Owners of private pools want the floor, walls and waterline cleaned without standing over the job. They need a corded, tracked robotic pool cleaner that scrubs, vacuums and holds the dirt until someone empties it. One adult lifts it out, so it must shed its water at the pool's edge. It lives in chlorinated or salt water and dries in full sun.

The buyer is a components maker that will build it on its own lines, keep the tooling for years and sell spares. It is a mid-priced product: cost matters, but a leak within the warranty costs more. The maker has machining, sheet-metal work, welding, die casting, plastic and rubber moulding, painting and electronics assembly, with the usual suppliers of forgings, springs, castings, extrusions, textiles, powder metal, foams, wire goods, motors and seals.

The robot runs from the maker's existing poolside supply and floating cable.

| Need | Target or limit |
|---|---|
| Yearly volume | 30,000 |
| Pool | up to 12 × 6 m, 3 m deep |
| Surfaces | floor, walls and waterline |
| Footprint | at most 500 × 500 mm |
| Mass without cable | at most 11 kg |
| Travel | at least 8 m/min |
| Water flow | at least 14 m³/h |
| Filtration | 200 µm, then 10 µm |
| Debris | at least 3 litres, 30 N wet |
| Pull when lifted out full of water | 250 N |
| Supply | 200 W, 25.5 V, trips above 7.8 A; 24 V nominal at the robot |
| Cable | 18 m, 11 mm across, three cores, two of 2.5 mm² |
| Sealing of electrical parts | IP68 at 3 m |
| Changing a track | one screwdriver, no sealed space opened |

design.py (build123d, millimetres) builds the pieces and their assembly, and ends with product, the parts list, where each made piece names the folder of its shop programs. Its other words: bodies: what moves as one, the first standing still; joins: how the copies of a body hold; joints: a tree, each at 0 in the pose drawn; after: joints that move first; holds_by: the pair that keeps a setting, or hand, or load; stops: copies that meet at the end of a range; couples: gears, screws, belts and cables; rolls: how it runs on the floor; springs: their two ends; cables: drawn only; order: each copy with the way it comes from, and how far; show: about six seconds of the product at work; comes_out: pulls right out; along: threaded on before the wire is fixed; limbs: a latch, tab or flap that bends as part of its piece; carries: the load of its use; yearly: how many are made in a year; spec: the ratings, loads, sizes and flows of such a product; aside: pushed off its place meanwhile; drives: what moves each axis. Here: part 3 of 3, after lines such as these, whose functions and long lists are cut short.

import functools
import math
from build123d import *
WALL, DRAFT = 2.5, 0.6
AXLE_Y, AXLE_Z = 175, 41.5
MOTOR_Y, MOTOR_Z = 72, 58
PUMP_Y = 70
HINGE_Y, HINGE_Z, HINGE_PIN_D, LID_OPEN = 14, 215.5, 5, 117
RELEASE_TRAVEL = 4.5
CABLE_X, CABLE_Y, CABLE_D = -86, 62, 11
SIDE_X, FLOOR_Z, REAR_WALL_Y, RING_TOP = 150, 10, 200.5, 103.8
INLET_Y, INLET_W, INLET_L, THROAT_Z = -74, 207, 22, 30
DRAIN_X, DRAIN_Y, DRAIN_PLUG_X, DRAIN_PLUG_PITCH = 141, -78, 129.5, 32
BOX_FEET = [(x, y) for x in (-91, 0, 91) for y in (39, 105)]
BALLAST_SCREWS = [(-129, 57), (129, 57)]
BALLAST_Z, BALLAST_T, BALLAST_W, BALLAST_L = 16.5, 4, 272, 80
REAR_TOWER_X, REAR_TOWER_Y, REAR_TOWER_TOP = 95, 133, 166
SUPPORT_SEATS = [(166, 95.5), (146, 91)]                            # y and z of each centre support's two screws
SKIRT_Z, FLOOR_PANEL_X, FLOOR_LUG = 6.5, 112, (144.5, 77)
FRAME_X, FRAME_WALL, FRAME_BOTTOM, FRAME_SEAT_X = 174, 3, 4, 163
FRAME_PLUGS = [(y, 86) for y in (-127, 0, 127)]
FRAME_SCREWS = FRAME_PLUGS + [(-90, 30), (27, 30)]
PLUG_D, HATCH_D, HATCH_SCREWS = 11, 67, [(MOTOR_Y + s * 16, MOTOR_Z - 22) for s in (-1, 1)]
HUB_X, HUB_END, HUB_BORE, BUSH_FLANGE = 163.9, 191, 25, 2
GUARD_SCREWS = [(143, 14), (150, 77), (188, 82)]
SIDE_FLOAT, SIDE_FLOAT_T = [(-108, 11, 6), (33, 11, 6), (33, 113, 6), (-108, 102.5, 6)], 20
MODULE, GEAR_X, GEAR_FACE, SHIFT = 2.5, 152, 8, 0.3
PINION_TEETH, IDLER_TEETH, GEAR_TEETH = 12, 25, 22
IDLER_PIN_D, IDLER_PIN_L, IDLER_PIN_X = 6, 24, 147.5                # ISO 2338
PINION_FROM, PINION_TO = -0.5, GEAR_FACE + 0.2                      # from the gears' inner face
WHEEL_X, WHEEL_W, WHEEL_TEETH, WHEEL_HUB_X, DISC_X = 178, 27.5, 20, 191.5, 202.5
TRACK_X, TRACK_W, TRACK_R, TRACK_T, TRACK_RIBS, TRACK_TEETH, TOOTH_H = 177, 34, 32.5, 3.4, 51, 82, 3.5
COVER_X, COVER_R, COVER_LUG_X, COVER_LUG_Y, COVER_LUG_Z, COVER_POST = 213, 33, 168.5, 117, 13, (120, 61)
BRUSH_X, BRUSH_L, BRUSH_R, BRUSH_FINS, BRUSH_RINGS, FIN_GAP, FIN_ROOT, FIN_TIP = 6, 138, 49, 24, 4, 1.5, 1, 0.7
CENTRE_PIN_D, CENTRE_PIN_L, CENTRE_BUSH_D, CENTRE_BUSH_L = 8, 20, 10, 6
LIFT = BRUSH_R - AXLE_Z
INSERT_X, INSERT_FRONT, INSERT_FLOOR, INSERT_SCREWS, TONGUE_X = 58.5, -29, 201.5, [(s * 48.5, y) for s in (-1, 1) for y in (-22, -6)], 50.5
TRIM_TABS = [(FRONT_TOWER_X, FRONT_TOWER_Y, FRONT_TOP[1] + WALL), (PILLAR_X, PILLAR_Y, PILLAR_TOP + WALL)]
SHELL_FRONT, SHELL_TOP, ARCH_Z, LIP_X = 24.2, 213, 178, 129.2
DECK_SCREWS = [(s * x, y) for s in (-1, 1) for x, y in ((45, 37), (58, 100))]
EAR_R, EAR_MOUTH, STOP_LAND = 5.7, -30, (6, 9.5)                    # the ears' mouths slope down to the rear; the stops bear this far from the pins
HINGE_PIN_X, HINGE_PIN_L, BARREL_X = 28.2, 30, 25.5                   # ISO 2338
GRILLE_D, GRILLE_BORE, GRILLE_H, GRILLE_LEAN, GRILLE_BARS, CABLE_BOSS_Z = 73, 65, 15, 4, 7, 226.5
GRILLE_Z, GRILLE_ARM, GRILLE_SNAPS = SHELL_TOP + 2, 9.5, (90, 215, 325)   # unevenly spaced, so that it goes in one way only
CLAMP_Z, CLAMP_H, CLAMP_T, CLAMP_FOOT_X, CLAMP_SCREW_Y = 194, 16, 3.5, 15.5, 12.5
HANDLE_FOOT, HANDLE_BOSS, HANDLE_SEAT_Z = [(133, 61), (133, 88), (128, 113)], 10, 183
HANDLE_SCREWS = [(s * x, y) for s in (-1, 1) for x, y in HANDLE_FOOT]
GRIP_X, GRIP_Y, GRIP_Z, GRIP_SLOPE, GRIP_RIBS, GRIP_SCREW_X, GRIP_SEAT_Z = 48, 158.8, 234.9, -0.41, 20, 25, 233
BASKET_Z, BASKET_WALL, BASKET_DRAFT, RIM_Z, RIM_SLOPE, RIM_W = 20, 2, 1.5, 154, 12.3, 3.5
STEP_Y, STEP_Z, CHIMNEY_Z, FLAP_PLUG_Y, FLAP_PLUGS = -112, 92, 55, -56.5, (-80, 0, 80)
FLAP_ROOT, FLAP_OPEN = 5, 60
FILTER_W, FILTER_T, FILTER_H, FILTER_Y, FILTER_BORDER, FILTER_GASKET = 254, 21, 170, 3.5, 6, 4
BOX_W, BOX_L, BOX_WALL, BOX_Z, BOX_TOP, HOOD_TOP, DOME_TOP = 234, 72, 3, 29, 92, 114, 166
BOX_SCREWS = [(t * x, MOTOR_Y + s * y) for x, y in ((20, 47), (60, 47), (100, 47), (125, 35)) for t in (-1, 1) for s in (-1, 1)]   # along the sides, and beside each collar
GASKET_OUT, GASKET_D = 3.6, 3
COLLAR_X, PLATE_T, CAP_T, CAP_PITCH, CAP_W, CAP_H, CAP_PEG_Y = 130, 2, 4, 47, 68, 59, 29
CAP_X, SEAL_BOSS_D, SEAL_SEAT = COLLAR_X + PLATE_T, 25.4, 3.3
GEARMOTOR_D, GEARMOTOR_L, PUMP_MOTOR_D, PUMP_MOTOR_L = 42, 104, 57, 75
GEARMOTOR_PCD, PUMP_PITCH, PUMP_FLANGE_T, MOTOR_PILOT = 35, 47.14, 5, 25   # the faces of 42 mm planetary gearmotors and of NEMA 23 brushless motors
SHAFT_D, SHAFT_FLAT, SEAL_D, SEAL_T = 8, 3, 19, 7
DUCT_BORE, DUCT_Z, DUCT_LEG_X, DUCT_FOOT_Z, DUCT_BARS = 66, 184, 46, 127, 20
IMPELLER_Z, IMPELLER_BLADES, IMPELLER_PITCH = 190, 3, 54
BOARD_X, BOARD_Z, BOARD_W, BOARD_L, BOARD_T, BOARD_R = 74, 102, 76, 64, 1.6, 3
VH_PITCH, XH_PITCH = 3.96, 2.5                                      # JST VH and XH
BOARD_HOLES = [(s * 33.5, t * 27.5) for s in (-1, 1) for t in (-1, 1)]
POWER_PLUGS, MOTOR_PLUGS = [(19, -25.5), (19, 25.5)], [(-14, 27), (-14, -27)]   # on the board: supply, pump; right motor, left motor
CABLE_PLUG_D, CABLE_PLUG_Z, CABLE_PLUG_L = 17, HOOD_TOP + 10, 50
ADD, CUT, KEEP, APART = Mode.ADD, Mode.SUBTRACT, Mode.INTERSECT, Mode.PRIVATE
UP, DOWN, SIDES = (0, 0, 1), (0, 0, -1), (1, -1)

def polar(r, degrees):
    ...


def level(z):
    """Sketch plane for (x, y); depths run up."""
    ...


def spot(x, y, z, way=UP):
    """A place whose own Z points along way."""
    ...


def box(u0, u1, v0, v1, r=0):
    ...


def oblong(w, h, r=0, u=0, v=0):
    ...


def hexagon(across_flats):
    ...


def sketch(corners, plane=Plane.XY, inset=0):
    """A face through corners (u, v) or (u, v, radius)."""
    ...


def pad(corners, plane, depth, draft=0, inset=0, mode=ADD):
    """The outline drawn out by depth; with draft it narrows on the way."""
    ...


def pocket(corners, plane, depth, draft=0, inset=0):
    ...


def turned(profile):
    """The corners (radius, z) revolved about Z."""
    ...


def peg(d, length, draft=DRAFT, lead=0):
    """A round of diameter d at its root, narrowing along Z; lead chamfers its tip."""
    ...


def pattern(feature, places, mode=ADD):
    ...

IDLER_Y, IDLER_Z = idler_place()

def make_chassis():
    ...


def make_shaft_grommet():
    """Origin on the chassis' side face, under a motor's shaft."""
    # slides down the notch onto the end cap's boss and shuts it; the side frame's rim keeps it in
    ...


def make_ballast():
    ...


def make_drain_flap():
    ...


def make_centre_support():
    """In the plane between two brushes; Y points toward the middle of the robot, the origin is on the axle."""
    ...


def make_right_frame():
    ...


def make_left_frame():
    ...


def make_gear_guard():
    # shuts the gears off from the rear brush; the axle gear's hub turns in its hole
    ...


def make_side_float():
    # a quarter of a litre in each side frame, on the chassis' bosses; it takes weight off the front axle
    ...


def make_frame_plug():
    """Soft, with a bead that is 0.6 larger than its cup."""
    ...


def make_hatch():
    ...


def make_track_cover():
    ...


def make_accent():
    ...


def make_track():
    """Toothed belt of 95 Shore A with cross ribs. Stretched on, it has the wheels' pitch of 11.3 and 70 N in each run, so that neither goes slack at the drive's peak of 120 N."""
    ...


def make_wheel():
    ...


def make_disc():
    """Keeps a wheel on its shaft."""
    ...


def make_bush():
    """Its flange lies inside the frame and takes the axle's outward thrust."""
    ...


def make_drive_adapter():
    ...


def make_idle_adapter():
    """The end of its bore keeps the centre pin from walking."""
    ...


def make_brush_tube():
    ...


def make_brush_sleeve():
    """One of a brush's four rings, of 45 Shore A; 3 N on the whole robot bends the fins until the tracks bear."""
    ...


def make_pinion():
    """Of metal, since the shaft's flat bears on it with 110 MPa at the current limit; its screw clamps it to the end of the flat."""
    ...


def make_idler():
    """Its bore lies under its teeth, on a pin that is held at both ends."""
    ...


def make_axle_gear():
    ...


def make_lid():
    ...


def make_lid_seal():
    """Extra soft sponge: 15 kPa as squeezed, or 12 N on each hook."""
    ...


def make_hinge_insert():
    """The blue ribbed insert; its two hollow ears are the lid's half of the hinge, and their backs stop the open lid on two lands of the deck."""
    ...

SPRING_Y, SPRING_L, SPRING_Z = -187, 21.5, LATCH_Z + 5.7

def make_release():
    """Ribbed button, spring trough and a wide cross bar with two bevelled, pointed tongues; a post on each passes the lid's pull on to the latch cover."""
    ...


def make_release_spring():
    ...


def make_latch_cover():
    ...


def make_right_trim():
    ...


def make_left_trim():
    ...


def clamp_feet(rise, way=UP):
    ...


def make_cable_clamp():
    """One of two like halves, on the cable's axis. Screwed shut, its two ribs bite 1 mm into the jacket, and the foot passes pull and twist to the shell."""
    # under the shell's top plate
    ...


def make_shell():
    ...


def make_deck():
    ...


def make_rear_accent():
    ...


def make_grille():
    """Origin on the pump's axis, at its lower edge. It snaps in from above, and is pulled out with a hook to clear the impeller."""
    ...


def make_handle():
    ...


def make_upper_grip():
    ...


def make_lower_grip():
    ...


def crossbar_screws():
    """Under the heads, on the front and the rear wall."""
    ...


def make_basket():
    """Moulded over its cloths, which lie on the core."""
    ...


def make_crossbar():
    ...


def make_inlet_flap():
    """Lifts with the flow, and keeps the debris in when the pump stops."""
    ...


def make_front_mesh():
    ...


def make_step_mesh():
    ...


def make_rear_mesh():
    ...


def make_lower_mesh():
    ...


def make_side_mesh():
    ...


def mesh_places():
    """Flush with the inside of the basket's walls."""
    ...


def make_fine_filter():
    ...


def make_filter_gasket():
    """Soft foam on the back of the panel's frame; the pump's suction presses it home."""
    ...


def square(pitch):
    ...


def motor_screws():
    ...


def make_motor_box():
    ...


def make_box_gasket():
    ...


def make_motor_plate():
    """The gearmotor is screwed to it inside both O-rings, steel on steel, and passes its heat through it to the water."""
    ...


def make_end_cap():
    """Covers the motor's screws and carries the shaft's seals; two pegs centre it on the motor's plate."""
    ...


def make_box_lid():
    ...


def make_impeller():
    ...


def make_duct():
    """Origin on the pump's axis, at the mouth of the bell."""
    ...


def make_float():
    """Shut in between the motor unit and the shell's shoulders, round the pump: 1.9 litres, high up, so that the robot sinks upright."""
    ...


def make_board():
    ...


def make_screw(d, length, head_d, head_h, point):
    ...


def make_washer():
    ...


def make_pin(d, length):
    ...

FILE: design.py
@functools.cache
def make_centre_bush():
    with BuildPart() as bush:
        add(turned([(CENTRE_PIN_D / 2 + 0.05, 0), (CENTRE_BUSH_D / 2, 0), (CENTRE_BUSH_D / 2, CENTRE_BUSH_L - 0.5), (CENTRE_BUSH_D / 2 - 0.3, CENTRE_BUSH_L), (CENTRE_PIN_D / 2 + 0.05, CENTRE_BUSH_L)]))
    return bush.part


@functools.cache
def make_o_ring(bore, cord):
    with BuildPart() as ring:
        Torus((bore + cord) / 2, cord / 2)
    return ring.part


@functools.cache
def make_shaft_seal():
    with BuildPart() as seal:
        lip, rim = SHAFT_D / 2 - 0.3, SEAL_D / 2 + 0.1              # free sizes: the lips press on the shaft, the rim on its seat
        add(turned([(lip, 0), (rim, 0), (rim, SEAL_T), (8, SEAL_T), (8, 2), (5.8, 2), (5.8, 6), (lip, 5.5), (lip, 4.5), (4.4, 3), (lip, 1.2)]))
    return seal.part


def motor_case(profile):
    """A motor's outside, with its pilot and shaft bore."""
    add(turned([(MOTOR_PILOT / 2, 0), *profile, (0, profile[-1][1]), (0, -30), (SHAFT_D / 2 + 0.03, -30), (SHAFT_D / 2 + 0.03, 2), (MOTOR_PILOT / 2, 2)]))


@functools.cache
def make_gearmotor():
    r = GEARMOTOR_D / 2
    with BuildPart() as motor:
        motor_case([(r, 0), (r, -42), (r - 1, -42), (r - 1, -45), (r - 0.3, -45), (r - 0.3, 12 - GEARMOTOR_L), (r - 3, 12 - GEARMOTOR_L), (r - 3, -GEARMOTOR_L)])
        pattern(Pos(0, 0, -8) * peg(4, 8, 0), motor_screws(), CUT)
    return motor.part


@functools.cache
def make_pump_motor():
    r = PUMP_MOTOR_D / 2 - 0.5
    with BuildPart() as motor:
        pad(oblong(PUMP_MOTOR_D, PUMP_MOTOR_D, 5), level(0), -PUMP_FLANGE_T)
        pattern(Pos(0, 0, -PUMP_FLANGE_T) * peg(5, PUMP_FLANGE_T, 0), square(PUMP_PITCH), CUT)
        add(Pos(0, 0, -PUMP_FLANGE_T) * peg(MOTOR_PILOT, PUMP_FLANGE_T, 0), mode=CUT)
        motor_case([(r, 0), (r, -12), (r - 0.6, -12), (r - 0.6, 14 - PUMP_MOTOR_L), (r, 14 - PUMP_MOTOR_L), (r, 2 - PUMP_MOTOR_L), (r - 2, -PUMP_MOTOR_L)])
    return motor.part


@functools.cache
def make_motor_shaft(length, flat):
    with BuildPart() as shaft:
        add(turned([(0, -29.9), (SHAFT_D / 2, -29.9), (SHAFT_D / 2, length - 0.5), (SHAFT_D / 2 - 0.5, length), (2, length), (2, length - 10), (0, length - 10)]))
        pocket(box(SHAFT_FLAT, SHAFT_D, -SHAFT_D, SHAFT_D), level(length), -flat)
    return shaft.part


@functools.cache
def make_cable_socket():
    """M20 x 1.5 thread, hexagon, and a keyed barrel whose floor carries three sealed pins."""
    r, floor = CABLE_PLUG_D / 2, CABLE_PLUG_Z - HOOD_TOP - 2
    with BuildPart() as socket:
        add(turned([(0, -9), (10, -9), (10, 0), (11.5, 0), (11.5, 34), (r + 1.5, 34), (r, 31), (r, floor), (0, floor)]))
        pad(hexagon(24), level(0), 5)
        pad(oblong(2.4, 2, u=r), level(floor), 8)
    return socket.part


@functools.cache
def make_cable_plug():
    """Moulded onto the cable; it passes the deck's hole and the gland's nut, and seals in the socket with two rings."""
    r = CABLE_PLUG_D / 2 - 0.1
    seals = [corner for z in (11, 16) for corner in ((r, z - 1), (r + 0.14, z), (r, z + 1))]
    with BuildPart() as plug:
        add(turned([(0, 0), (r - 0.8, 0), (r, 1.5), *seals, (r, CABLE_PLUG_L - 14), (CABLE_D / 2 + 1, CABLE_PLUG_L), (0, CABLE_PLUG_L)]))
        pocket(oblong(3, 2.4, u=r), level(0), 8.5)
    return plug.part


@functools.cache
def make_strain_relief():
    """M20 x 1.5 thread, hexagon, cap nut and spiral."""
    start, turns, pitch, r = 18, 7, 7.2, CABLE_D / 2
    with BuildPart() as relief:
        add(turned([(0, -9), (10, -9), (10, 0), (11.5, 0), (11.5, start - 1), (9, start + 2), (0, start + 2)]))
        pad(hexagon(24), level(0), 3)
        pad(hexagon(24), level(4.5), 9)
        with BuildLine(mode=APART) as coil:
            Helix(pitch, turns * pitch, r + 1.8, center=(0, 0, start))
        sweep(sketch(oblong(3, 3.6, 1.2, r + 1.8, start), Plane.XZ), coil.line, is_frenet=True)
        add(Pos(0, 0, start + turns * pitch - 2) * peg(2 * r + 7, 9, 4))
        add(Pos(0, 0, -9) * peg(CABLE_D, 90, 0), mode=CUT)
    return relief.part


@functools.cache
def make_lock_nut():
    with BuildPart() as nut:
        with BuildSketch():
            RegularPolygon(13, 6, major_radius=False)
            Circle(10, mode=CUT)
        extrude(amount=5)
    return nut.part


@functools.cache
def make_connector(ways, pitch, depth, height):
    """A keyed header with its plug in it."""
    with BuildPart() as connector:
        pad(oblong((ways - 1) * pitch + 4.8, depth), level(0), height * 0.6)
        pad(oblong((ways - 1) * pitch + 3.4, depth - 1.6), level(0), height)
        pad(oblong(pitch + 1, 1.2, 0, 0, depth / 2 - 0.6), level(0), height - 2)
    return connector.part


# ================================================================ places
def on_axle(side, x, y, z, angle=0):
    """Z outboard; angle turns it from the rear toward the top."""
    return spot(side * x, y, z, (side, 0, 0)) * Rot(0, 0, side * angle)


def meshing(centre, teeth, mate, mate_teeth, mate_angle):
    """The angle at which a gear's teeth fall between those of its mate."""
    toward = math.degrees(math.atan2(centre[1] - mate[1], centre[0] - mate[0]))
    return toward + 180 - (0.5 - (toward - mate_angle) * mate_teeth / 360) * 360 / teeth


IDLER_ANGLE = meshing((IDLER_Y, IDLER_Z), IDLER_TEETH, (AXLE_Y, AXLE_Z), GEAR_TEETH, 0)
PINION_ANGLE = meshing((MOTOR_Y, MOTOR_Z), PINION_TEETH, (IDLER_Y, IDLER_Z), IDLER_TEETH, IDLER_ANGLE)
CORNERS = [(1, 1), (-1, 1), (1, -1), (-1, -1)]                      # side and end of each wheel and brush: rear first
PUMP_FACE = DOME_TOP - CAP_T
PUMP = Pos(0, PUMP_Y, PUMP_FACE)
BOARD = Pos(BOARD_X, MOTOR_Y, BOARD_Z) * Rot(0, 180, 0)
DRIVE_SHAFT_L, PUMP_SHAFT_L = GEAR_X + GEAR_FACE - COLLAR_X, IMPELLER_Z + 14 - PUMP_FACE


def at_corners(x):
    return [on_axle(s, x, e * AXLE_Y, AXLE_Z) for s, e in CORNERS]


def on_both(x, y, z, angle=0):
    return [on_axle(s, x, y, z, angle) for s in SIDES]


def screws(length, places):
    return [place * make_screw(4.2, length, 8, 3.4, 3.3) for place in places]


def small_screws(places):
    return [place * make_screw(2.9, 9.5, 5.5, 2.4, 2.3) for place in places]


def machine_screws(length, places):
    return [place * make_screw(4, length, 8, 3.1, 0.45) for place in places]


def seal_places():
    """Two on each gearmotor's shaft, then two on the pump's."""
    floors = on_both(CAP_X + SEAL_SEAT, MOTOR_Y, MOTOR_Z) + [PUMP * Pos(0, 0, CAP_T + 0.5)]
    return [floor * Pos(0, 0, k * SEAL_T) for floor in floors for k in range(2)]


if __name__ == "__main__":
    turn_about = [Rot(0, 0, 0), Rot(0, 0, 180)]
    assembly = Compound(children=[
        make_chassis(),  # Chassis-1
        Pos(0, MOTOR_Y, BALLAST_Z) * make_ballast(),  # Ballast-1
        *machine_screws(8, (spot(x, y, BALLAST_Z - WALL, DOWN) for x, y in BALLAST_SCREWS)),  # Ballast screw
        *[Pos(s * DRAIN_PLUG_X, DRAIN_Y, FLOOR_Z) * turn * make_drain_flap() for s, turn in zip(SIDES, turn_about)],  # Drain flap
        *[turn * Pos(0, -AXLE_Y, AXLE_Z) * make_centre_support() for turn in turn_about],  # Centre support
        *[spot(-CENTRE_PIN_L / 2, -e * AXLE_Y, AXLE_Z, (1, 0, 0)) * make_pin(CENTRE_PIN_D, CENTRE_PIN_L) for e in SIDES],  # Centre pin
        *screws(13, (spot(0, -e * y, z + WALL) for e in SIDES for y, z in SUPPORT_SEATS)),  # Support screw
        make_motor_box(),  # Motor box-1
        Pos(0, MOTOR_Y, BOX_TOP - 2.3 + GASKET_D / 2) * make_box_gasket(),  # Box gasket-1
        make_box_lid(),  # Box lid-1
        *screws(13, (spot(x, y, BOX_TOP + 3.6) for x, y in BOX_SCREWS)),  # Box screw
        *screws(16, (spot(x, y, BALLAST_Z - WALL, DOWN) for x, y in BOX_FEET)),  # Floor screw
        *[place * make_end_cap() for place in on_both(CAP_X, MOTOR_Y, MOTOR_Z)],  # End cap
        *[place * make_o_ring(46, 2) for place in on_both(CAP_X + 0.75, MOTOR_Y, MOTOR_Z)],  # Cap O-ring
        *[place * make_motor_plate() for place in on_both(COLLAR_X, MOTOR_Y, MOTOR_Z)],  # Motor plate
        *[place * make_o_ring(GEARMOTOR_D, 2) for place in on_both(COLLAR_X - 0.75, MOTOR_Y, MOTOR_Z)],  # Collar O-ring
        *screws(16, (cap * place for cap in on_both(CAP_X + CAP_T, MOTOR_Y, MOTOR_Z) for place in square(CAP_PITCH))),  # Cap screw
        *[place * make_gearmotor() for place in on_both(COLLAR_X, MOTOR_Y, MOTOR_Z)],  # Gearmotor
        *[place * make_motor_shaft(DRIVE_SHAFT_L, GEAR_FACE - PINION_FROM) for place in on_both(COLLAR_X, MOTOR_Y, MOTOR_Z, PINION_ANGLE)],  # Gearmotor shaft
        PUMP * make_pump_motor(),  # Pump motor-1
        PUMP * make_motor_shaft(PUMP_SHAFT_L, 14),  # Pump motor shaft-1
        *[place * make_shaft_seal() for place in seal_places()],  # Shaft seal

        *machine_screws(8, (plate * place for plate in on_both(CAP_X, MOTOR_Y, MOTOR_Z) for place in motor_screws())),  # Motor screw
        *screws(16, (spot(0, PUMP_Y, PUMP_FACE - PUMP_FLANGE_T, DOWN) * place for place in square(PUMP_PITCH))),  # Pump screw
        BOARD * make_board(),  # Control board-1
        *[BOARD * Pos(x, y, BOARD_T) * make_connector(3, VH_PITCH, 8.5, 16.5) for x, y in POWER_PLUGS],  # Power connector
        *[BOARD * Pos(x, y, BOARD_T) * make_connector(6, XH_PITCH, 5.8, 9.8) for x, y in MOTOR_PLUGS],  # Motor connector
        *small_screws(BOARD * Pos(x, y, BOARD_T) for x, y in BOARD_HOLES),  # Board screw
        Pos(CABLE_X, CABLE_Y, HOOD_TOP) * make_cable_socket(),  # Cable socket-1
        Pos(CABLE_X, CABLE_Y, CABLE_PLUG_Z) * make_cable_plug(),  # Cable plug-1
        Pos(CABLE_X, CABLE_Y, HOOD_TOP - 0.58) * make_o_ring(20, 1.5),  # Gland O-ring-1
        *[spot(CABLE_X, CABLE_Y, z, DOWN) * make_lock_nut() for z in (HOOD_TOP - BOX_WALL, CABLE_BOSS_Z - 3)],  # Gland nut
        Pos(0, PUMP_Y, IMPELLER_Z) * make_impeller(),  # Impeller-1
        *machine_screws(10, [Pos(0, PUMP_Y, IMPELLER_Z + 14 + WALL)]),  # Impeller screw
        Pos(0, PUMP_Y, DUCT_Z) * make_duct(),  # Duct-1
        *screws(13, (spot(s * DUCT_LEG_X, PUMP_Y, DUCT_FOOT_Z + WALL) for s in SIDES)),  # Duct screw
        make_float(),  # Float-1
        *[Pos(s * SIDE_X, MOTOR_Y) * turn * make_shaft_grommet() for s, turn in zip(SIDES, turn_about)],  # Shaft grommet
        *[place * make_pinion() for place in on_both(GEAR_X, MOTOR_Y, MOTOR_Z, PINION_ANGLE)],  # Pinion
        *[place * make_washer() for place in on_both(GEAR_X + PINION_TO, MOTOR_Y, MOTOR_Z)],  # Pinion washer
        *machine_screws(8, on_both(GEAR_X + PINION_TO + 0.8, MOTOR_Y, MOTOR_Z)),  # Pinion screw
        *[place * make_idler() for place in on_both(GEAR_X, IDLER_Y, IDLER_Z, IDLER_ANGLE)],  # Idler gear
        *[place * make_pin(IDLER_PIN_D, IDLER_PIN_L) for place in on_both(IDLER_PIN_X, IDLER_Y, IDLER_Z)],  # Idler pin
        *[place * make_axle_gear() for place in on_both(GEAR_X, AXLE_Y, AXLE_Z)],  # Axle gear
        *[Pos(x, 0) * make_gear_guard() for x in (SIDE_X, WALL - SIDE_X)],  # Gear guard
        *small_screws(spot(s * (SIDE_X - WALL), y, z, (-s, 0, 0)) for s in SIDES for y, z in GUARD_SCREWS),  # Guard screw
        *[Pos(x, 0) * make_side_float() for x in (SIDE_X + 0.5, -SIDE_X - 0.5 - SIDE_FLOAT_T)],  # Side float
        *[place * make_brush_tube() for place in at_corners(BRUSH_X)],  # Brush tube
        *[tube * Pos(0, 0, k * BRUSH_L / BRUSH_RINGS) * make_brush_sleeve() for tube in at_corners(BRUSH_X) for k in range(BRUSH_RINGS)],  # Brush sleeve
        *[place * make_idle_adapter() for place in at_corners(BRUSH_X)],  # Idle adapter
        *[place * make_centre_bush() for place in at_corners(BRUSH_X - 2)],  # Centre bush
        *[place * make_drive_adapter() for place in at_corners(BRUSH_X + BRUSH_L)],  # Drive adapter
        make_right_frame(),  # Right frame-1
        make_left_frame(),  # Left frame-1
        *[place * make_bush() for place in at_corners(HUB_X)],  # Wheel bush
        *screws(13, (on_axle(s, FRAME_SEAT_X + WALL, y, z) for s in SIDES for y, z in FRAME_SCREWS)),  # Frame screw
        *small_screws(spot(s * FLOOR_LUG[0], FLOOR_LUG[1], FLOOR_Z - WALL, DOWN) for s in SIDES),  # Lug screw
        *[spot(s * FRAME_X, y, z, (-s, 0, 0)) * make_frame_plug() for s in SIDES for y, z in FRAME_PLUGS],  # Frame plug
        *[spot(s * FRAME_X, MOTOR_Y, MOTOR_Z, (-s, 0, 0)) * Rot(0, 0, 90 - 90 * s) * make_hatch() for s in SIDES],  # Pinion hatch
        *small_screws(on_axle(s, FRAME_X, y, z) for s in SIDES for y, z in HATCH_SCREWS),  # Hatch screw
        *[place * make_wheel() for place in at_corners(WHEEL_X)],  # Track wheel
        *[place * make_disc() for place in at_corners(DISC_X)],  # Retaining disc
        *screws(13, at_corners(DISC_X + WALL)),  # Disc screw
        *[place * make_track() for place in on_both(TRACK_X, 0, AXLE_Z)],  # Track
        *[turn * make_track_cover() for turn in turn_about],  # Track cover
        *[turn * make_accent() for turn in turn_about],  # Cover accent
        *screws(13, (spot(s * COVER_LUG_X, e * COVER_LUG_Y, COVER_LUG_Z - WALL, DOWN) for s in SIDES for e in SIDES)),  # Cover screw
        make_release(),  # Lid release-1
        spot(0, SPRING_Y, SPRING_Z, (0, 1, 0)) * make_release_spring(),  # Release spring-1
        make_latch_cover(),  # Latch cover-1
        make_right_trim(),  # Right trim-1
        make_left_trim(),  # Left trim-1
        *screws(16, (spot(s * x, y, z + 2.2) for s in SIDES for x, y, z in TRIM_TABS)),  # Trim screw
        make_shell(),  # Shell-1
        *screws(13, (spot(s * REAR_TOWER_X, REAR_TOWER_Y, REAR_TOWER_TOP - WALL, DOWN) for s in SIDES)),  # Shell screw
        make_deck(),  # Deck-1
        *small_screws(spot(x, y, SHELL_TOP - WALL, DOWN) for x, y in DECK_SCREWS),  # Deck screw
        Pos(0, PUMP_Y, GRILLE_Z) * make_grille(),  # Outlet grille-1
        make_rear_accent(),  # Rear accent-1
        Pos(CABLE_X, CABLE_Y, CABLE_BOSS_Z) * make_strain_relief(),  # Strain relief-1
        *[Pos(CABLE_X, CABLE_Y, CLAMP_Z) * turn * make_cable_clamp() for turn in turn_about],  # Cable clamp
        *screws(13, (spot(CABLE_X + s * CLAMP_T, CABLE_Y - s * CLAMP_SCREW_Y, CLAMP_Z + CLAMP_H / 2, (s, 0, 0)) for s in SIDES)),  # Clamp screw
        *screws(13, clamp_feet(0, DOWN)),  # Anchor screw
        make_handle(),  # Handle-1
        *screws(16, (spot(x, y, HANDLE_SEAT_Z - WALL, DOWN) for x, y in HANDLE_SCREWS)),  # Handle screw
        make_upper_grip(),  # Upper grip-1
        make_lower_grip(),  # Lower grip-1
        *small_screws(spot(s * GRIP_SCREW_X, GRIP_Y, GRIP_SEAT_Z - 2, DOWN) for s in SIDES),  # Grip screw
        Pos(0, FILTER_Y, FLOOR_Z + WALL) * make_fine_filter(),  # Fine filter-1
        Pos(0, FILTER_Y, FLOOR_Z + WALL) * make_filter_gasket(),  # Filter gasket-1
        make_basket(),  # Basket-1
        make_crossbar(),  # Basket crossbar-1
        *small_screws(crossbar_screws()),  # Crossbar screw
        Pos(0, FLAP_PLUG_Y, CHIMNEY_Z) * make_inlet_flap(),  # Inlet flap-1
        *[place * make_front_mesh() for place in mesh_places()["front"]],  # Front mesh
        mesh_places()["step"] * make_step_mesh(),  # Step mesh-1
        *[place * make_rear_mesh() for place in mesh_places()["rear"]],  # Rear mesh
        *[place * make_lower_mesh() for place in mesh_places()["lower"]],  # Lower mesh
        *[place * make_side_mesh() for place in mesh_places()["side"]],  # Side mesh
        make_lid(),  # Lid-1
        make_lid_seal(),  # Lid seal-1
        make_hinge_insert(),  # Hinge insert-1
        *small_screws(spot(x, y, INSERT_FLOOR - WALL, DOWN) for x, y in INSERT_SCREWS),  # Insert screw
        *[spot(s * HINGE_PIN_X, HINGE_Y, HINGE_Z, (s, 0, 0)) * make_pin(HINGE_PIN_D, HINGE_PIN_L) for s in SIDES],  # Hinge pin
    ])
    assembly.location = Pos(0, 0, LIFT)


# ================================================================ product
GRAPHITE, BLACK, BLUE, SILVER, GREY, WHITE = "#34363d plastic", "#1d1e22 plastic", "#0aa9d6 plastic", "#d2d3d6 plastic", "#8c8d90 plastic", "#ecebf1 plastic"
MADE = {"ASA": {GRAPHITE: ["Shell", "Deck", "Lid", "Outlet grille", "Track cover"], BLUE: ["Cover accent", "Rear accent", "Upper grip", "Lower grip"],
                BLACK: ["Chassis", "Right frame", "Left frame", "Pinion hatch", "Gear guard", "Latch cover", "Duct"], SILVER: ["Right trim", "Left trim"], GREY: ["Drive adapter", "Idle adapter"]},
        "PC-ABS": {BLACK: ["Motor box", "Box lid", "End cap"]},
        "acetal (POM)": {WHITE: ["Idler gear", "Axle gear", "Wheel bush"], BLACK: ["Track wheel", "Retaining disc", "Lid release"], BLUE: ["Hinge insert"]},
        "PBT-GF30": {GRAPHITE: ["Handle"]},                         # its feet see up to 34 MPa when the robot is heaved out
        "PP-GF30": {BLACK: ["Impeller", "Centre support", "Cable clamp"]}, "PP": {WHITE: ["Basket", "Basket crossbar"]}, "PVC": {GREY: ["Brush tube"]},
        "TPU": {GREY: ["Track"]}, "TPE": {GREY: ["Brush sleeve"], BLACK: ["Frame plug"]},   # the sleeves are of 45 Shore A
        "silicone": {WHITE: ["Inlet flap"]}, "rubber EPDM": {"black rubber": ["Drain flap", "Box gasket", "Shaft grommet"]},
        "foam": {"#efeadb plastic": ["Float"], BLACK: ["Side float"], WHITE: ["Lid seal"]},   # all have closed cells; the floats are rigid polyurethane and the seal soft EPDM sponge
        "sintered stainless steel": {"stainless steel": ["Pinion"]},
        "fabric": {"#f4f5f7 fabric": ["Front mesh", "Step mesh", "Rear mesh", "Lower mesh", "Side mesh"]},   # polyester mesh of 180 micrometres
        "stainless steel 316": {"stainless steel": ["Ballast", "Motor plate"]}, "stainless steel 304": {"stainless steel": ["Release spring"]}, "FR4": {"green": ["Control board"]}}
STAINLESS = {"TAPPING 4.2x13": ["Support screw", "Box screw", "Duct screw", "Frame screw", "Disc screw", "Cover screw", "Shell screw", "Clamp screw", "Anchor screw"],
             "TAPPING 4.2x16": ["Floor screw", "Trim screw", "Cap screw", "Pump screw", "Handle screw"], "ISO7089 M4": ["Pinion washer"],
             "ISO7045 M4x8": ["Ballast screw", "Pinion screw", "Motor screw"], "ISO7045 M4x10": ["Impeller screw"],   # all four come with a locking patch on the thread
             "TAPPING 2.9x9.5": ["Board screw", "Hatch screw", "Deck screw", "Grip screw", "Crossbar screw", "Insert screw", "Guard screw", "Lug screw"],
             "ISO2338 8x20": ["Centre pin"], "ISO2338 6x24": ["Idler pin"], "ISO2338 5x30": ["Hinge pin"]}
GEARMOTOR = "DC gear motor 42 mm, 24 V 20 W, 50:1, 1.5 N m at 72 rpm, with Hall encoder"
PUMP_MOTOR = "brushless motor 57 mm, 24 V 100 W, 0.3 N m at 2800 rpm, sensorless, on two ball bearings"
FILTER = "pleated polyester filter panel 254 x 170 x 21 with foam gasket, 5 micrometres"
FRONT, REAR = (0, -1, 0), (0, 1, 0)


def thread(male, d, pitch, start, end):
    return {"male": male, "d": d, "pitch": pitch, "from": list(start), "to": list(end)}


def copies(name, first, last=None):
    return [f"{name}-{k}" for k in range(first, (last or first) + 1)]


def put(what, way=None, travel=30):
    return {"put": [what] if isinstance(what, str) else what, **({"from": list(way), "travel": travel} if way else {})}


def hinge(name, x, y, z, axis=(1, 0, 0), **more):
    return {"name": name, "type": "hinge", "on": "frame", "moves": name, "at": [x, y, z + LIFT], "axis": list(axis), **more}


def lead(d, finish, *points):
    """A cable on the frame, through (place, direction)."""
    return {"d": d, "finish": finish, "through": [["frame", [x, y, z + LIFT], list(way)] for (x, y, z), way in points]}


def plug_end(place, offset, height):
    return BOARD_X - place[0] + offset, MOTOR_Y + place[1], BOARD_Z - BOARD_T - height


def rings(brush):
    return copies("Brush sleeve", BRUSH_RINGS * (brush - 1) + 1, BRUSH_RINGS * brush)


GLAND_THREAD = [thread(True, 20, 1.5, (0, 0, 0), (0, 0, -9))]
HANDS = [(1, "right", 1), (2, "left", -1)]
WHEELS = [f"{'right' if s > 0 else 'left'} {'rear' if e > 0 else 'front'} wheel" for s, e in CORNERS]
MESHES = copies("Front mesh", 1, 2) + ["Step mesh-1"] + copies("Rear mesh", 1, 2) + copies("Lower mesh", 1, 4) + copies("Side mesh", 1, 2)

product = {
    "name": "Tracked robotic pool cleaner",
    "yearly": 30000,
    "pieces": {
        **{name: {"folder": name.lower().replace(" ", "_"), "material": material, "finish": finish} for material, looks in MADE.items() for finish, names in looks.items() for name in names},
        **{name: {"bought": size, "material": "stainless steel 316", "finish": "stainless steel"} for size, names in STAINLESS.items() for name in names},
        "Ballast": {"folder": "ballast", "material": "stainless steel 316", "finish": "stainless steel",
                    "threads": [thread(False, 4, 0.7, (x, y - MOTOR_Y, 0), (x, y - MOTOR_Y, BALLAST_T)) for x, y in BALLAST_SCREWS]},
        "Gearmotor": {"bought": GEARMOTOR, "finish": "steel", "grams": 620, "threads": [thread(False, 4, 0.7, place.position, place.position - Vector(0, 0, 8)) for place in motor_screws()]},
        "Gearmotor shaft": {"bought": GEARMOTOR, "material": "stainless steel 316", "finish": "stainless steel", "grams": 22, "threads": [thread(False, 4, 0.7, (0, 0, DRIVE_SHAFT_L), (0, 0, DRIVE_SHAFT_L - 10))]},
        "Pump motor": {"bought": PUMP_MOTOR, "finish": "blackened steel", "grams": 950},
        "Pump motor shaft": {"bought": PUMP_MOTOR, "material": "stainless steel 316", "finish": "stainless steel", "grams": 26, "threads": [thread(False, 4, 0.7, (0, 0, PUMP_SHAFT_L), (0, 0, PUMP_SHAFT_L - 10))]},
        "Shaft seal": {"bought": "twin-lip shaft seal 8 x 19 x 7, NBR", "material": "rubber NBR", "finish": "black rubber", "grams": 3},
        "Centre bush": {"bought": "polymer plain bearing 8 x 10 x 6 for use under water", "material": "acetal (POM)", "finish": "black plastic", "grams": 0.3},
        **{f"{name} O-ring": {"bought": f"ORING {size}", "material": "rubber EPDM"} for name, size in (("Cap", "46x2"), ("Collar", "42x2"), ("Gland", "20x1.5"))},
        "Cable socket": {"bought": "sealed bulkhead socket M20 x 1.5, 3 poles, 15 A, IP68", "material": "PA6", "finish": "black plastic", "grams": 18, "threads": GLAND_THREAD},
        "Cable plug": {"bought": "keyed push-in plug, 3 poles, 15 A, IP68, on 18 m of floating cable", "material": "TPU", "finish": "black rubber", "grams": 16},
        "Strain relief": {"bought": "cable gland M20 x 1.5 with spiral strain relief", "material": "PA6", "finish": "black plastic", "grams": 18, "threads": GLAND_THREAD},
        "Gland nut": {"bought": "gland lock nut M20 x 1.5", "material": "PA6", "finish": "black plastic", "grams": 2, "threads": [thread(False, 20, 1.5, (0, 0, 0), (0, 0, 5))]},
        "Power connector": {"bought": "JST VH 3-way header with its plug, 10 A", "material": "PA6", "finish": "white plastic", "grams": 3},
        "Motor connector": {"bought": "JST XH 6-way header with its plug, 3 A", "material": "PA6", "finish": "white plastic", "grams": 2},
        "Fine filter": {"bought": FILTER, "material": "fabric", "finish": "#efeadb fabric", "grams": 160},
        "Filter gasket": {"bought": FILTER, "material": "foam", "finish": "black rubber", "grams": 2},
    },
    "bodies": {
        "frame": [],
        **{wheel: [f"{name}-{k}" for name in ("Track wheel", "Drive adapter", "Idle adapter", "Centre bush", "Brush tube", "Retaining disc", "Disc screw", *["Axle gear"] * (k < 3))] + rings(k) for k, wheel in enumerate(WHEELS, 1)},
        **{f"{hand} idler": [f"Idler gear-{k}"] for k, hand, _ in HANDS},
        **{f"{hand} pinion": [f"Pinion-{k}", f"Gearmotor shaft-{k}", f"Pinion washer-{k}", f"Pinion screw-{k}"] for k, hand, _ in HANDS},
        "impeller": ["Impeller-1", "Pump motor shaft-1", "Impeller screw-1"],
        "lid": ["Lid-1", "Lid seal-1", "Hinge insert-1", *copies("Insert screw", 1, 4), *copies("Hinge pin", 1, 2)],
        "release": ["Lid release-1"],
        "basket": ["Basket-1", "Basket crossbar-1", "Inlet flap-1", *copies("Crossbar screw", 1, 2), *MESHES],
    },
    "joins": [
        *[[f"{name}-{k}", f"Brush tube-{k}", "glue"] for k in range(1, 5) for name in ("Idle adapter", "Drive adapter")],
        *[[ring, f"Brush tube-{k}", "press"] for k in range(1, 5) for ring in rings(k)],
        *[[f"Centre bush-{k}", f"Idle adapter-{k}", "press"] for k in range(1, 5)],
        *[[f"{a}-{k}", f"{b}-{k}", how] for k in (1, 2) for a, b, how in (("Centre pin", "Centre support", "press"), ("Cover accent", "Track cover", "weld"))],   # the accents are welded with ultrasound
        *[[f"Shaft seal-{k}", seat, "press"] for k, seat in enumerate(["End cap-1"] * 2 + ["End cap-2"] * 2 + ["Box lid-1"] * 2, 1)],
        *[join for k, hand, _ in HANDS for join in ([f"Idler pin-{k}", f"{hand.title()} frame-1", "press"], [f"Hinge pin-{k}", "Hinge insert-1", "snap"])],
        *[[f"{a}-{k}", b, how] for k in (1, 2) for a, b, how in (("Drain flap", "Chassis-1", "snap"), ("Power connector", "Control board-1", "solder"), ("Motor connector", "Control board-1", "solder"))],
        *[[f"Frame plug-{k}", "Right frame-1" if k < 4 else "Left frame-1", "press"] for k in range(1, 7)],
        *[["Basket-1", cloth, "overmould"] for cloth in MESHES],
        ["Cable plug-1", "Cable socket-1", "press"], ["Outlet grille-1", "Deck-1", "snap"], ["Inlet flap-1", "Basket-1", "snap"], ["Lid seal-1", "Lid-1", "press"], ["Fine filter-1", "Chassis-1", "rests"],
        ["Filter gasket-1", "Fine filter-1", "glue"],
    ],
    "joints": [
        *[hinge(wheel, s * (TRACK_X + TRACK_W / 2), e * AXLE_Y, AXLE_Z) for wheel, (s, e) in zip(WHEELS, CORNERS)],
        *[hinge(f"{hand} idler", s * GEAR_X, IDLER_Y, IDLER_Z) for _, hand, s in HANDS],
        *[hinge(f"{hand} pinion", s * GEAR_X, MOTOR_Y, MOTOR_Z) for _, hand, s in HANDS],
        hinge("impeller", 0, PUMP_Y, IMPELLER_Z, UP),
        {"name": "release", "type": "slide", "on": "frame", "moves": "release", "at": [0, SPRING_Y, SPRING_Z + LIFT], "axis": list(REAR), "range": [0, RELEASE_TRAVEL]},
        hinge("lid", 0, HINGE_Y, HINGE_Z, (-1, 0, 0), range=[0, LID_OPEN], after={"release": RELEASE_TRAVEL}, holds_by="hand"),
        {"name": "basket", "type": "slide", "on": "frame", "moves": "basket", "at": [0, INLET_Y, BASKET_Z + LIFT], "axis": list(UP), "range": [0, 180], "comes_out": True, "holds_by": "hand", "after": {"release": RELEASE_TRAVEL, "lid": LID_OPEN}},
    ],
    "limbs": [{"name": "inlet flap", "of": "Inlet flap-1", "box": [[-110, -40, -1], [110, -FLAP_ROOT, 3]], "at": [0, FLAP_PLUG_Y - FLAP_ROOT, CHIMNEY_Z + 1.5 + LIFT], "axis": [-1, 0, 0], "range": [0, FLAP_OPEN]}],
    "stops": [{"joint": "lid", "at": LID_OPEN, "between": ["Hinge insert-1", "Deck-1"]}, {"joint": "release", "at": RELEASE_TRAVEL, "between": ["Lid release-1", "Latch cover-1"]},
              {"joint": "release", "at": 0, "between": ["Lid release-1", "Chassis-1"]}, {"joint": "basket", "at": 0, "between": ["Basket-1", "Chassis-1"]}],
    "couples": [couple for k, hand, _ in HANDS for couple in (
        {"follows": f"{hand} idler", "drive": f"{hand} rear wheel", "ratio": -GEAR_TEETH / IDLER_TEETH, "between": [f"Idler gear-{k}", f"Axle gear-{k}"]},
        {"follows": f"{hand} pinion", "drive": f"{hand} idler", "ratio": -IDLER_TEETH / PINION_TEETH, "between": [f"Pinion-{k}", f"Idler gear-{k}"]},
        {"follows": f"{hand} front wheel", "drive": f"{hand} rear wheel", "between": [f"Track wheel-{k + 2}", f"Track wheel-{k}"], "belt": f"Track-{k}"})],
    "drives": [*[{"joint": f"{hand} rear wheel", "by": [f"Gearmotor-{k}", f"Gearmotor shaft-{k}"], "rated": 2.5, "peak": 4.2, "speed": 235} for k, hand, _ in HANDS],   # peak: at the bridges' limit of 2 A
               {"joint": "impeller", "by": ["Pump motor-1", "Pump motor shaft-1"], "rated": 0.3, "peak": 0.4, "speed": 16800}],
    "rolls": {"along": list(FRONT), "wheels": [[wheel, *rings(k)] for k, wheel in enumerate(WHEELS, 1)]},
    "springs": [{"copy": "Release spring-1", "from": ["frame", [0, SPRING_Y + SPRING_L, SPRING_Z + LIFT]], "to": ["release", [0, SPRING_Y, SPRING_Z + LIFT]]}],
    # Rails: the poolside box, which holds the keys and the stop, gives 25.5 V and trips above 7.8 A. The floating cable's two cores of 2.5 mm2 drop 1.5 V at the rated 6.2 A, which leaves 24 V at J1 and the main fuse.
    # Behind a fuse of 0.5 A: 3.3 V, 0.3 A from the step-down converter, 12 V for the gate drivers, and the LIN transceiver for the commands on the cable's third core.
    # Pump motor: three phases from the three-phase bridge at J2, 4.5 A. It starts alone, at 6 A, and the processor holds it to 3.5 A by its shunt while the tracks are at their peak.
    # Gearmotors: two leads each from an H-bridge at J3 and J4, 2 A at peak, behind a fuse of 2.5 A;
    # their Hall encoders go through the same plugs to the processor, in a four-core lead. The gyroscope is on the board.
    "cables": [
        lead(CABLE_D, "#b9b9b7 rubber", ((CABLE_X, CABLE_Y, CABLE_PLUG_Z + CABLE_PLUG_L), UP), ((CABLE_X, CABLE_Y, CABLE_BOSS_Z + 64), UP), ((CABLE_X - 3, 84, 310), (-0.2, 1, -0.1)),
             ((-112, 168, 262), (-0.25, 0.7, -0.7)), ((-130, 232, 160), (-0.1, 0.45, -0.9)), ((-135, 340, CABLE_D / 2 - LIFT), REAR)),
        *[lead(2.4, finish, ((CABLE_X + 3 * k, CABLE_Y, HOOD_TOP - 9), DOWN), ((CABLE_X + 20, 42 + 2.6 * k, 84), (1, 0, -0.3)), ((30, 42 + 2.6 * k, 70), (1, 0, 0)), (plug_end(POWER_PLUGS[0], VH_PITCH * k, 16.5), UP))
          for k, finish in ((-1, "red rubber"), (0, "white rubber"), (1, "black rubber"))],
        *[lead(2.4, finish, ((4 * k, PUMP_Y + 20, PUMP_FACE - PUMP_MOTOR_L), DOWN), ((30, 100 + 2.6 * k, 68), (1, 0, 0)), (plug_end(POWER_PLUGS[1], VH_PITCH * k, 16.5), UP))
          for k, finish in ((-1, "yellow rubber"), (0, "green rubber"), (1, "blue rubber"))],
        *[lead(d, finish, ((s * (COLLAR_X - GEARMOTOR_L), MOTOR_Y + s * 10, MOTOR_Z - 8 + rise), (-s, 0, 0)), ((s * 6, MOTOR_Y + s * 20, MOTOR_Z - 8 + rise), (0, s, 0)), ((40, MOTOR_Y + s * 30, MOTOR_Z - 8 + rise), (1, 0, 0)),
               (plug_end(MOTOR_PLUGS[k - 1], offset, 9.8), UP))
          for k, _, s in HANDS for d, finish, rise, offset in ((1.6, "red rubber", 0, 6.25), (1.6, "black rubber", 3, 3.75), (3, "grey rubber", 7, -2.5))],
    ],
    "order": [
        *[{"group": f"{hand} cap", "steps": [put(f"End cap-{k}"), *[put(seal, (s, 0, 0)) for seal in copies("Shaft seal", 2 * k - 1, 2 * k)], put(f"Cap O-ring-{k}", (-s, 0, 0))]} for k, hand, s in HANDS],
        *[{"group": f"{hand} drive", "steps": [put(f"Motor plate-{k}"), put([f"Gearmotor-{k}", f"Gearmotor shaft-{k}"], (-s, 0, 0), 45), put(copies("Motor screw", 4 * k - 3, 4 * k), (s, 0, 0)),
                                               put(f"@{hand} cap", (s, 0, 0), 45), put(f"Collar O-ring-{k}", (-s, 0, 0), 115)]} for k, hand, s in HANDS],
        {"group": "board", "steps": [put("Control board-1"), put(copies("Power connector", 1, 2) + copies("Motor connector", 1, 2), DOWN)]},
        {"group": "pump head", "steps": [put("Box lid-1"), *[put(seal, UP) for seal in copies("Shaft seal", 5, 6)], put(["Pump motor-1", "Pump motor shaft-1"], DOWN, 125), put(copies("Pump screw", 1, 4), DOWN, 100),
                                         put("Gland O-ring-1", UP), put("Cable socket-1", UP), put("Gland nut-1", DOWN), put("@board", DOWN), put(copies("Board screw", 1, 4), DOWN)]},
        {"group": "motor unit", "steps": [put("Motor box-1"), *[step for k, hand, s in HANDS for step in (put(f"@{hand} drive", (s, 0, 0), 115), put(copies("Cap screw", 4 * k - 3, 4 * k), (s, 0, 0)))],
                                          put("Box gasket-1", UP), put("@pump head", UP), put(copies("Box screw", 1, len(BOX_SCREWS)), UP), put("Impeller-1", UP), put("Impeller screw-1", UP),
                                          put("Duct-1", UP, 90), put(copies("Duct screw", 1, 2), UP, 80)]},
        *[{"group": f"support {k}", "steps": [put(f"Centre support-{k}"), put(f"Centre pin-{k}", (-1, 0, 0))]} for k in (1, 2)],
        *[{"group": f"brush {k}", "steps": [put(f"Brush tube-{k}"), *[put(ring, (s, 0, 0), 145) for ring in rings(k)], put(f"Idle adapter-{k}", (-s, 0, 0)), put(f"Centre bush-{k}", (-s, 0, 0)),
                                               put(f"Drive adapter-{k}", (s, 0, 0))]} for k, (s, _) in enumerate(CORNERS, 1)],
        *[{"group": f"{hand} frame", "steps": [put(f"{hand.title()} frame-1"), put([f"Wheel bush-{k}", f"Wheel bush-{k + 2}"], (-s, 0, 0), 45), put(f"Idler pin-{k}", (-s, 0, 0)), put(f"Idler gear-{k}", (-s, 0, 0)),
                                               put(f"Axle gear-{k}", (-s, 0, 0)), put(f"Gear guard-{k}", (-s, 0, 0)), put(copies("Guard screw", 3 * k - 2, 3 * k), (-s, 0, 0)),
                                               put(f"Pinion hatch-{k}", (s, 0, 0)), put(copies("Hatch screw", 2 * k - 1, 2 * k), (s, 0, 0))]} for k, hand, s in HANDS],
        *[{"group": f"{hand} cover", "steps": [put(f"Track cover-{k}"), put(f"Cover accent-{k}", (s, 0, 0))]} for k, hand, s in HANDS],
        {"group": "handle", "steps": [put("Handle-1"), put("Upper grip-1", UP), put("Lower grip-1", DOWN), put(copies("Grip screw", 1, 2), DOWN)]},
        {"group": "deck", "steps": [put("Deck-1"), put("Strain relief-1", UP), put("Gland nut-2", DOWN), put("Rear accent-1", DOWN), put("Outlet grille-1", UP)]},
        # the cable comes with its plug and strain relief on it; it is fed down through deck, nut and shell, and the clamp is shut on it below the hood
        {"group": "clamp", "steps": [put("Cable clamp-1"), put("Cable clamp-2", (-1, 0, 0)), *[put(f"Clamp screw-{k}", (s, 0, 0)) for k, _, s in HANDS]]},
        {"group": "hood", "steps": [put("Shell-1"), put("@deck", UP), put(copies("Deck screw", 1, 4), DOWN), put("@handle", UP, 60), put(copies("Handle screw", 1, 6), DOWN),
                                    put("@clamp", DOWN, 110), put(copies("Anchor screw", 1, 2), DOWN)]},
        {"group": "basket", "steps": [put(MESHES), put("Basket-1", DOWN, 180), put("Inlet flap-1", UP, 140), put("Basket crossbar-1", UP), put("Crossbar screw-1", FRONT), put("Crossbar screw-2", REAR)]},
        {"group": "lid", "steps": [put("Lid-1"), put("Hinge insert-1", UP), put(copies("Insert screw", 1, 4), DOWN), put("Lid seal-1", DOWN)]},
        put("Chassis-1"), put(copies("Drain flap", 1, 2), DOWN), put("Ballast-1", UP, 160), put(copies("Ballast screw", 1, 2), DOWN),
        put(["@support 1"], DOWN, 100), put(["@support 2"], DOWN, 100), put(copies("Support screw", 1, 4), UP),
        put("@motor unit", UP, 160), put(copies("Floor screw", 1, 6), DOWN), put(copies("Shaft grommet", 1, 2), UP, 70), put("Float-1", UP, 110),
        put("Cable plug-1", UP, 70), put("@hood", UP, 120), put(copies("Shell screw", 1, 2), DOWN, 100),
        *[step for k, hand, s in HANDS for step in (
            put(f"Pinion-{k}", (s, 0, 0)), put(f"Pinion washer-{k}", (s, 0, 0)), put(f"Pinion screw-{k}", (s, 0, 0)),
            put(f"@brush {k}", (s, 0, 0), 170), put(f"@brush {k + 2}", (s, 0, 0), 170), put(f"Side float-{k}", (s, 0, 0)),
            put(f"@{hand} frame", (s, 0, 0), 90), put(copies("Frame screw", 5 * k - 4, 5 * k), (s, 0, 0)), put(f"Lug screw-{k}", DOWN), put(copies("Frame plug", 3 * k - 2, 3 * k), (s, 0, 0)),
            *[put([f"{name}-{k}", f"{name}-{k + 2}"], (s, 0, 0)) for name in ("Track wheel", "Retaining disc", "Disc screw")],
            put(f"Track-{k}", (s, 0, 0), 40), put(f"@{hand} cover", (s, 0, 0), 55), put(copies("Cover screw", 2 * k - 1, 2 * k), DOWN))],
        put("Lid release-1", UP), put("Release spring-1", UP), put("Latch cover-1", UP),
        put("Right trim-1", (1, 0, 0), 90), put("Left trim-1", (-1, 0, 0), 90), put(copies("Trim screw", 1, 4), UP),
        {"put": ["Fine filter-1", "Filter gasket-1"], "path": [[0, 0, 6], [0, -40, 0], [0, 0, 200]]}, put("@basket", UP, 200),
        *[put(f"Hinge pin-{k}", (s, 0, 0), 95) for k, _, s in HANDS],
        {"put": ["@lid"], "path": [[0, *polar(-5, EAR_MOUTH)], [0, 0, 60]], "aside": {"Lid release-1": [0, RELEASE_TRAVEL, 0]}},   # the ears snap onto the pins
    ],
    "show": [{"move": {"roll": 260, "impeller": 2160, "inlet flap": FLAP_OPEN}, "seconds": 2.2, "steady": True}, {"move": {"inlet flap": 0, "release": RELEASE_TRAVEL}, "seconds": 0.3}, {"move": {"lid": LID_OPEN}, "seconds": 1},
             {"move": {"basket": 110}, "seconds": 0.9}, {"move": {"basket": 0}, "seconds": 0.7}, {"move": {"lid": 0}, "seconds": 0.8}, {"move": {"release": 0}, "seconds": 0.2}],
    "carries": [{"on": ["Basket-1"], "newtons": 30}],               # a basket full of wet debris
    "spec": {"grams": 9700, "size": [426, 450, None], "volts": 24, "watts": 200, "ip": 68, "depth_m": 3, "use": "outdoor, wet", "rpm": 2800,
             "loads": [{"on": "Lower grip-1", "newtons": 250, "way": list(UP)}]},   # heaved out of the pool full of water
}
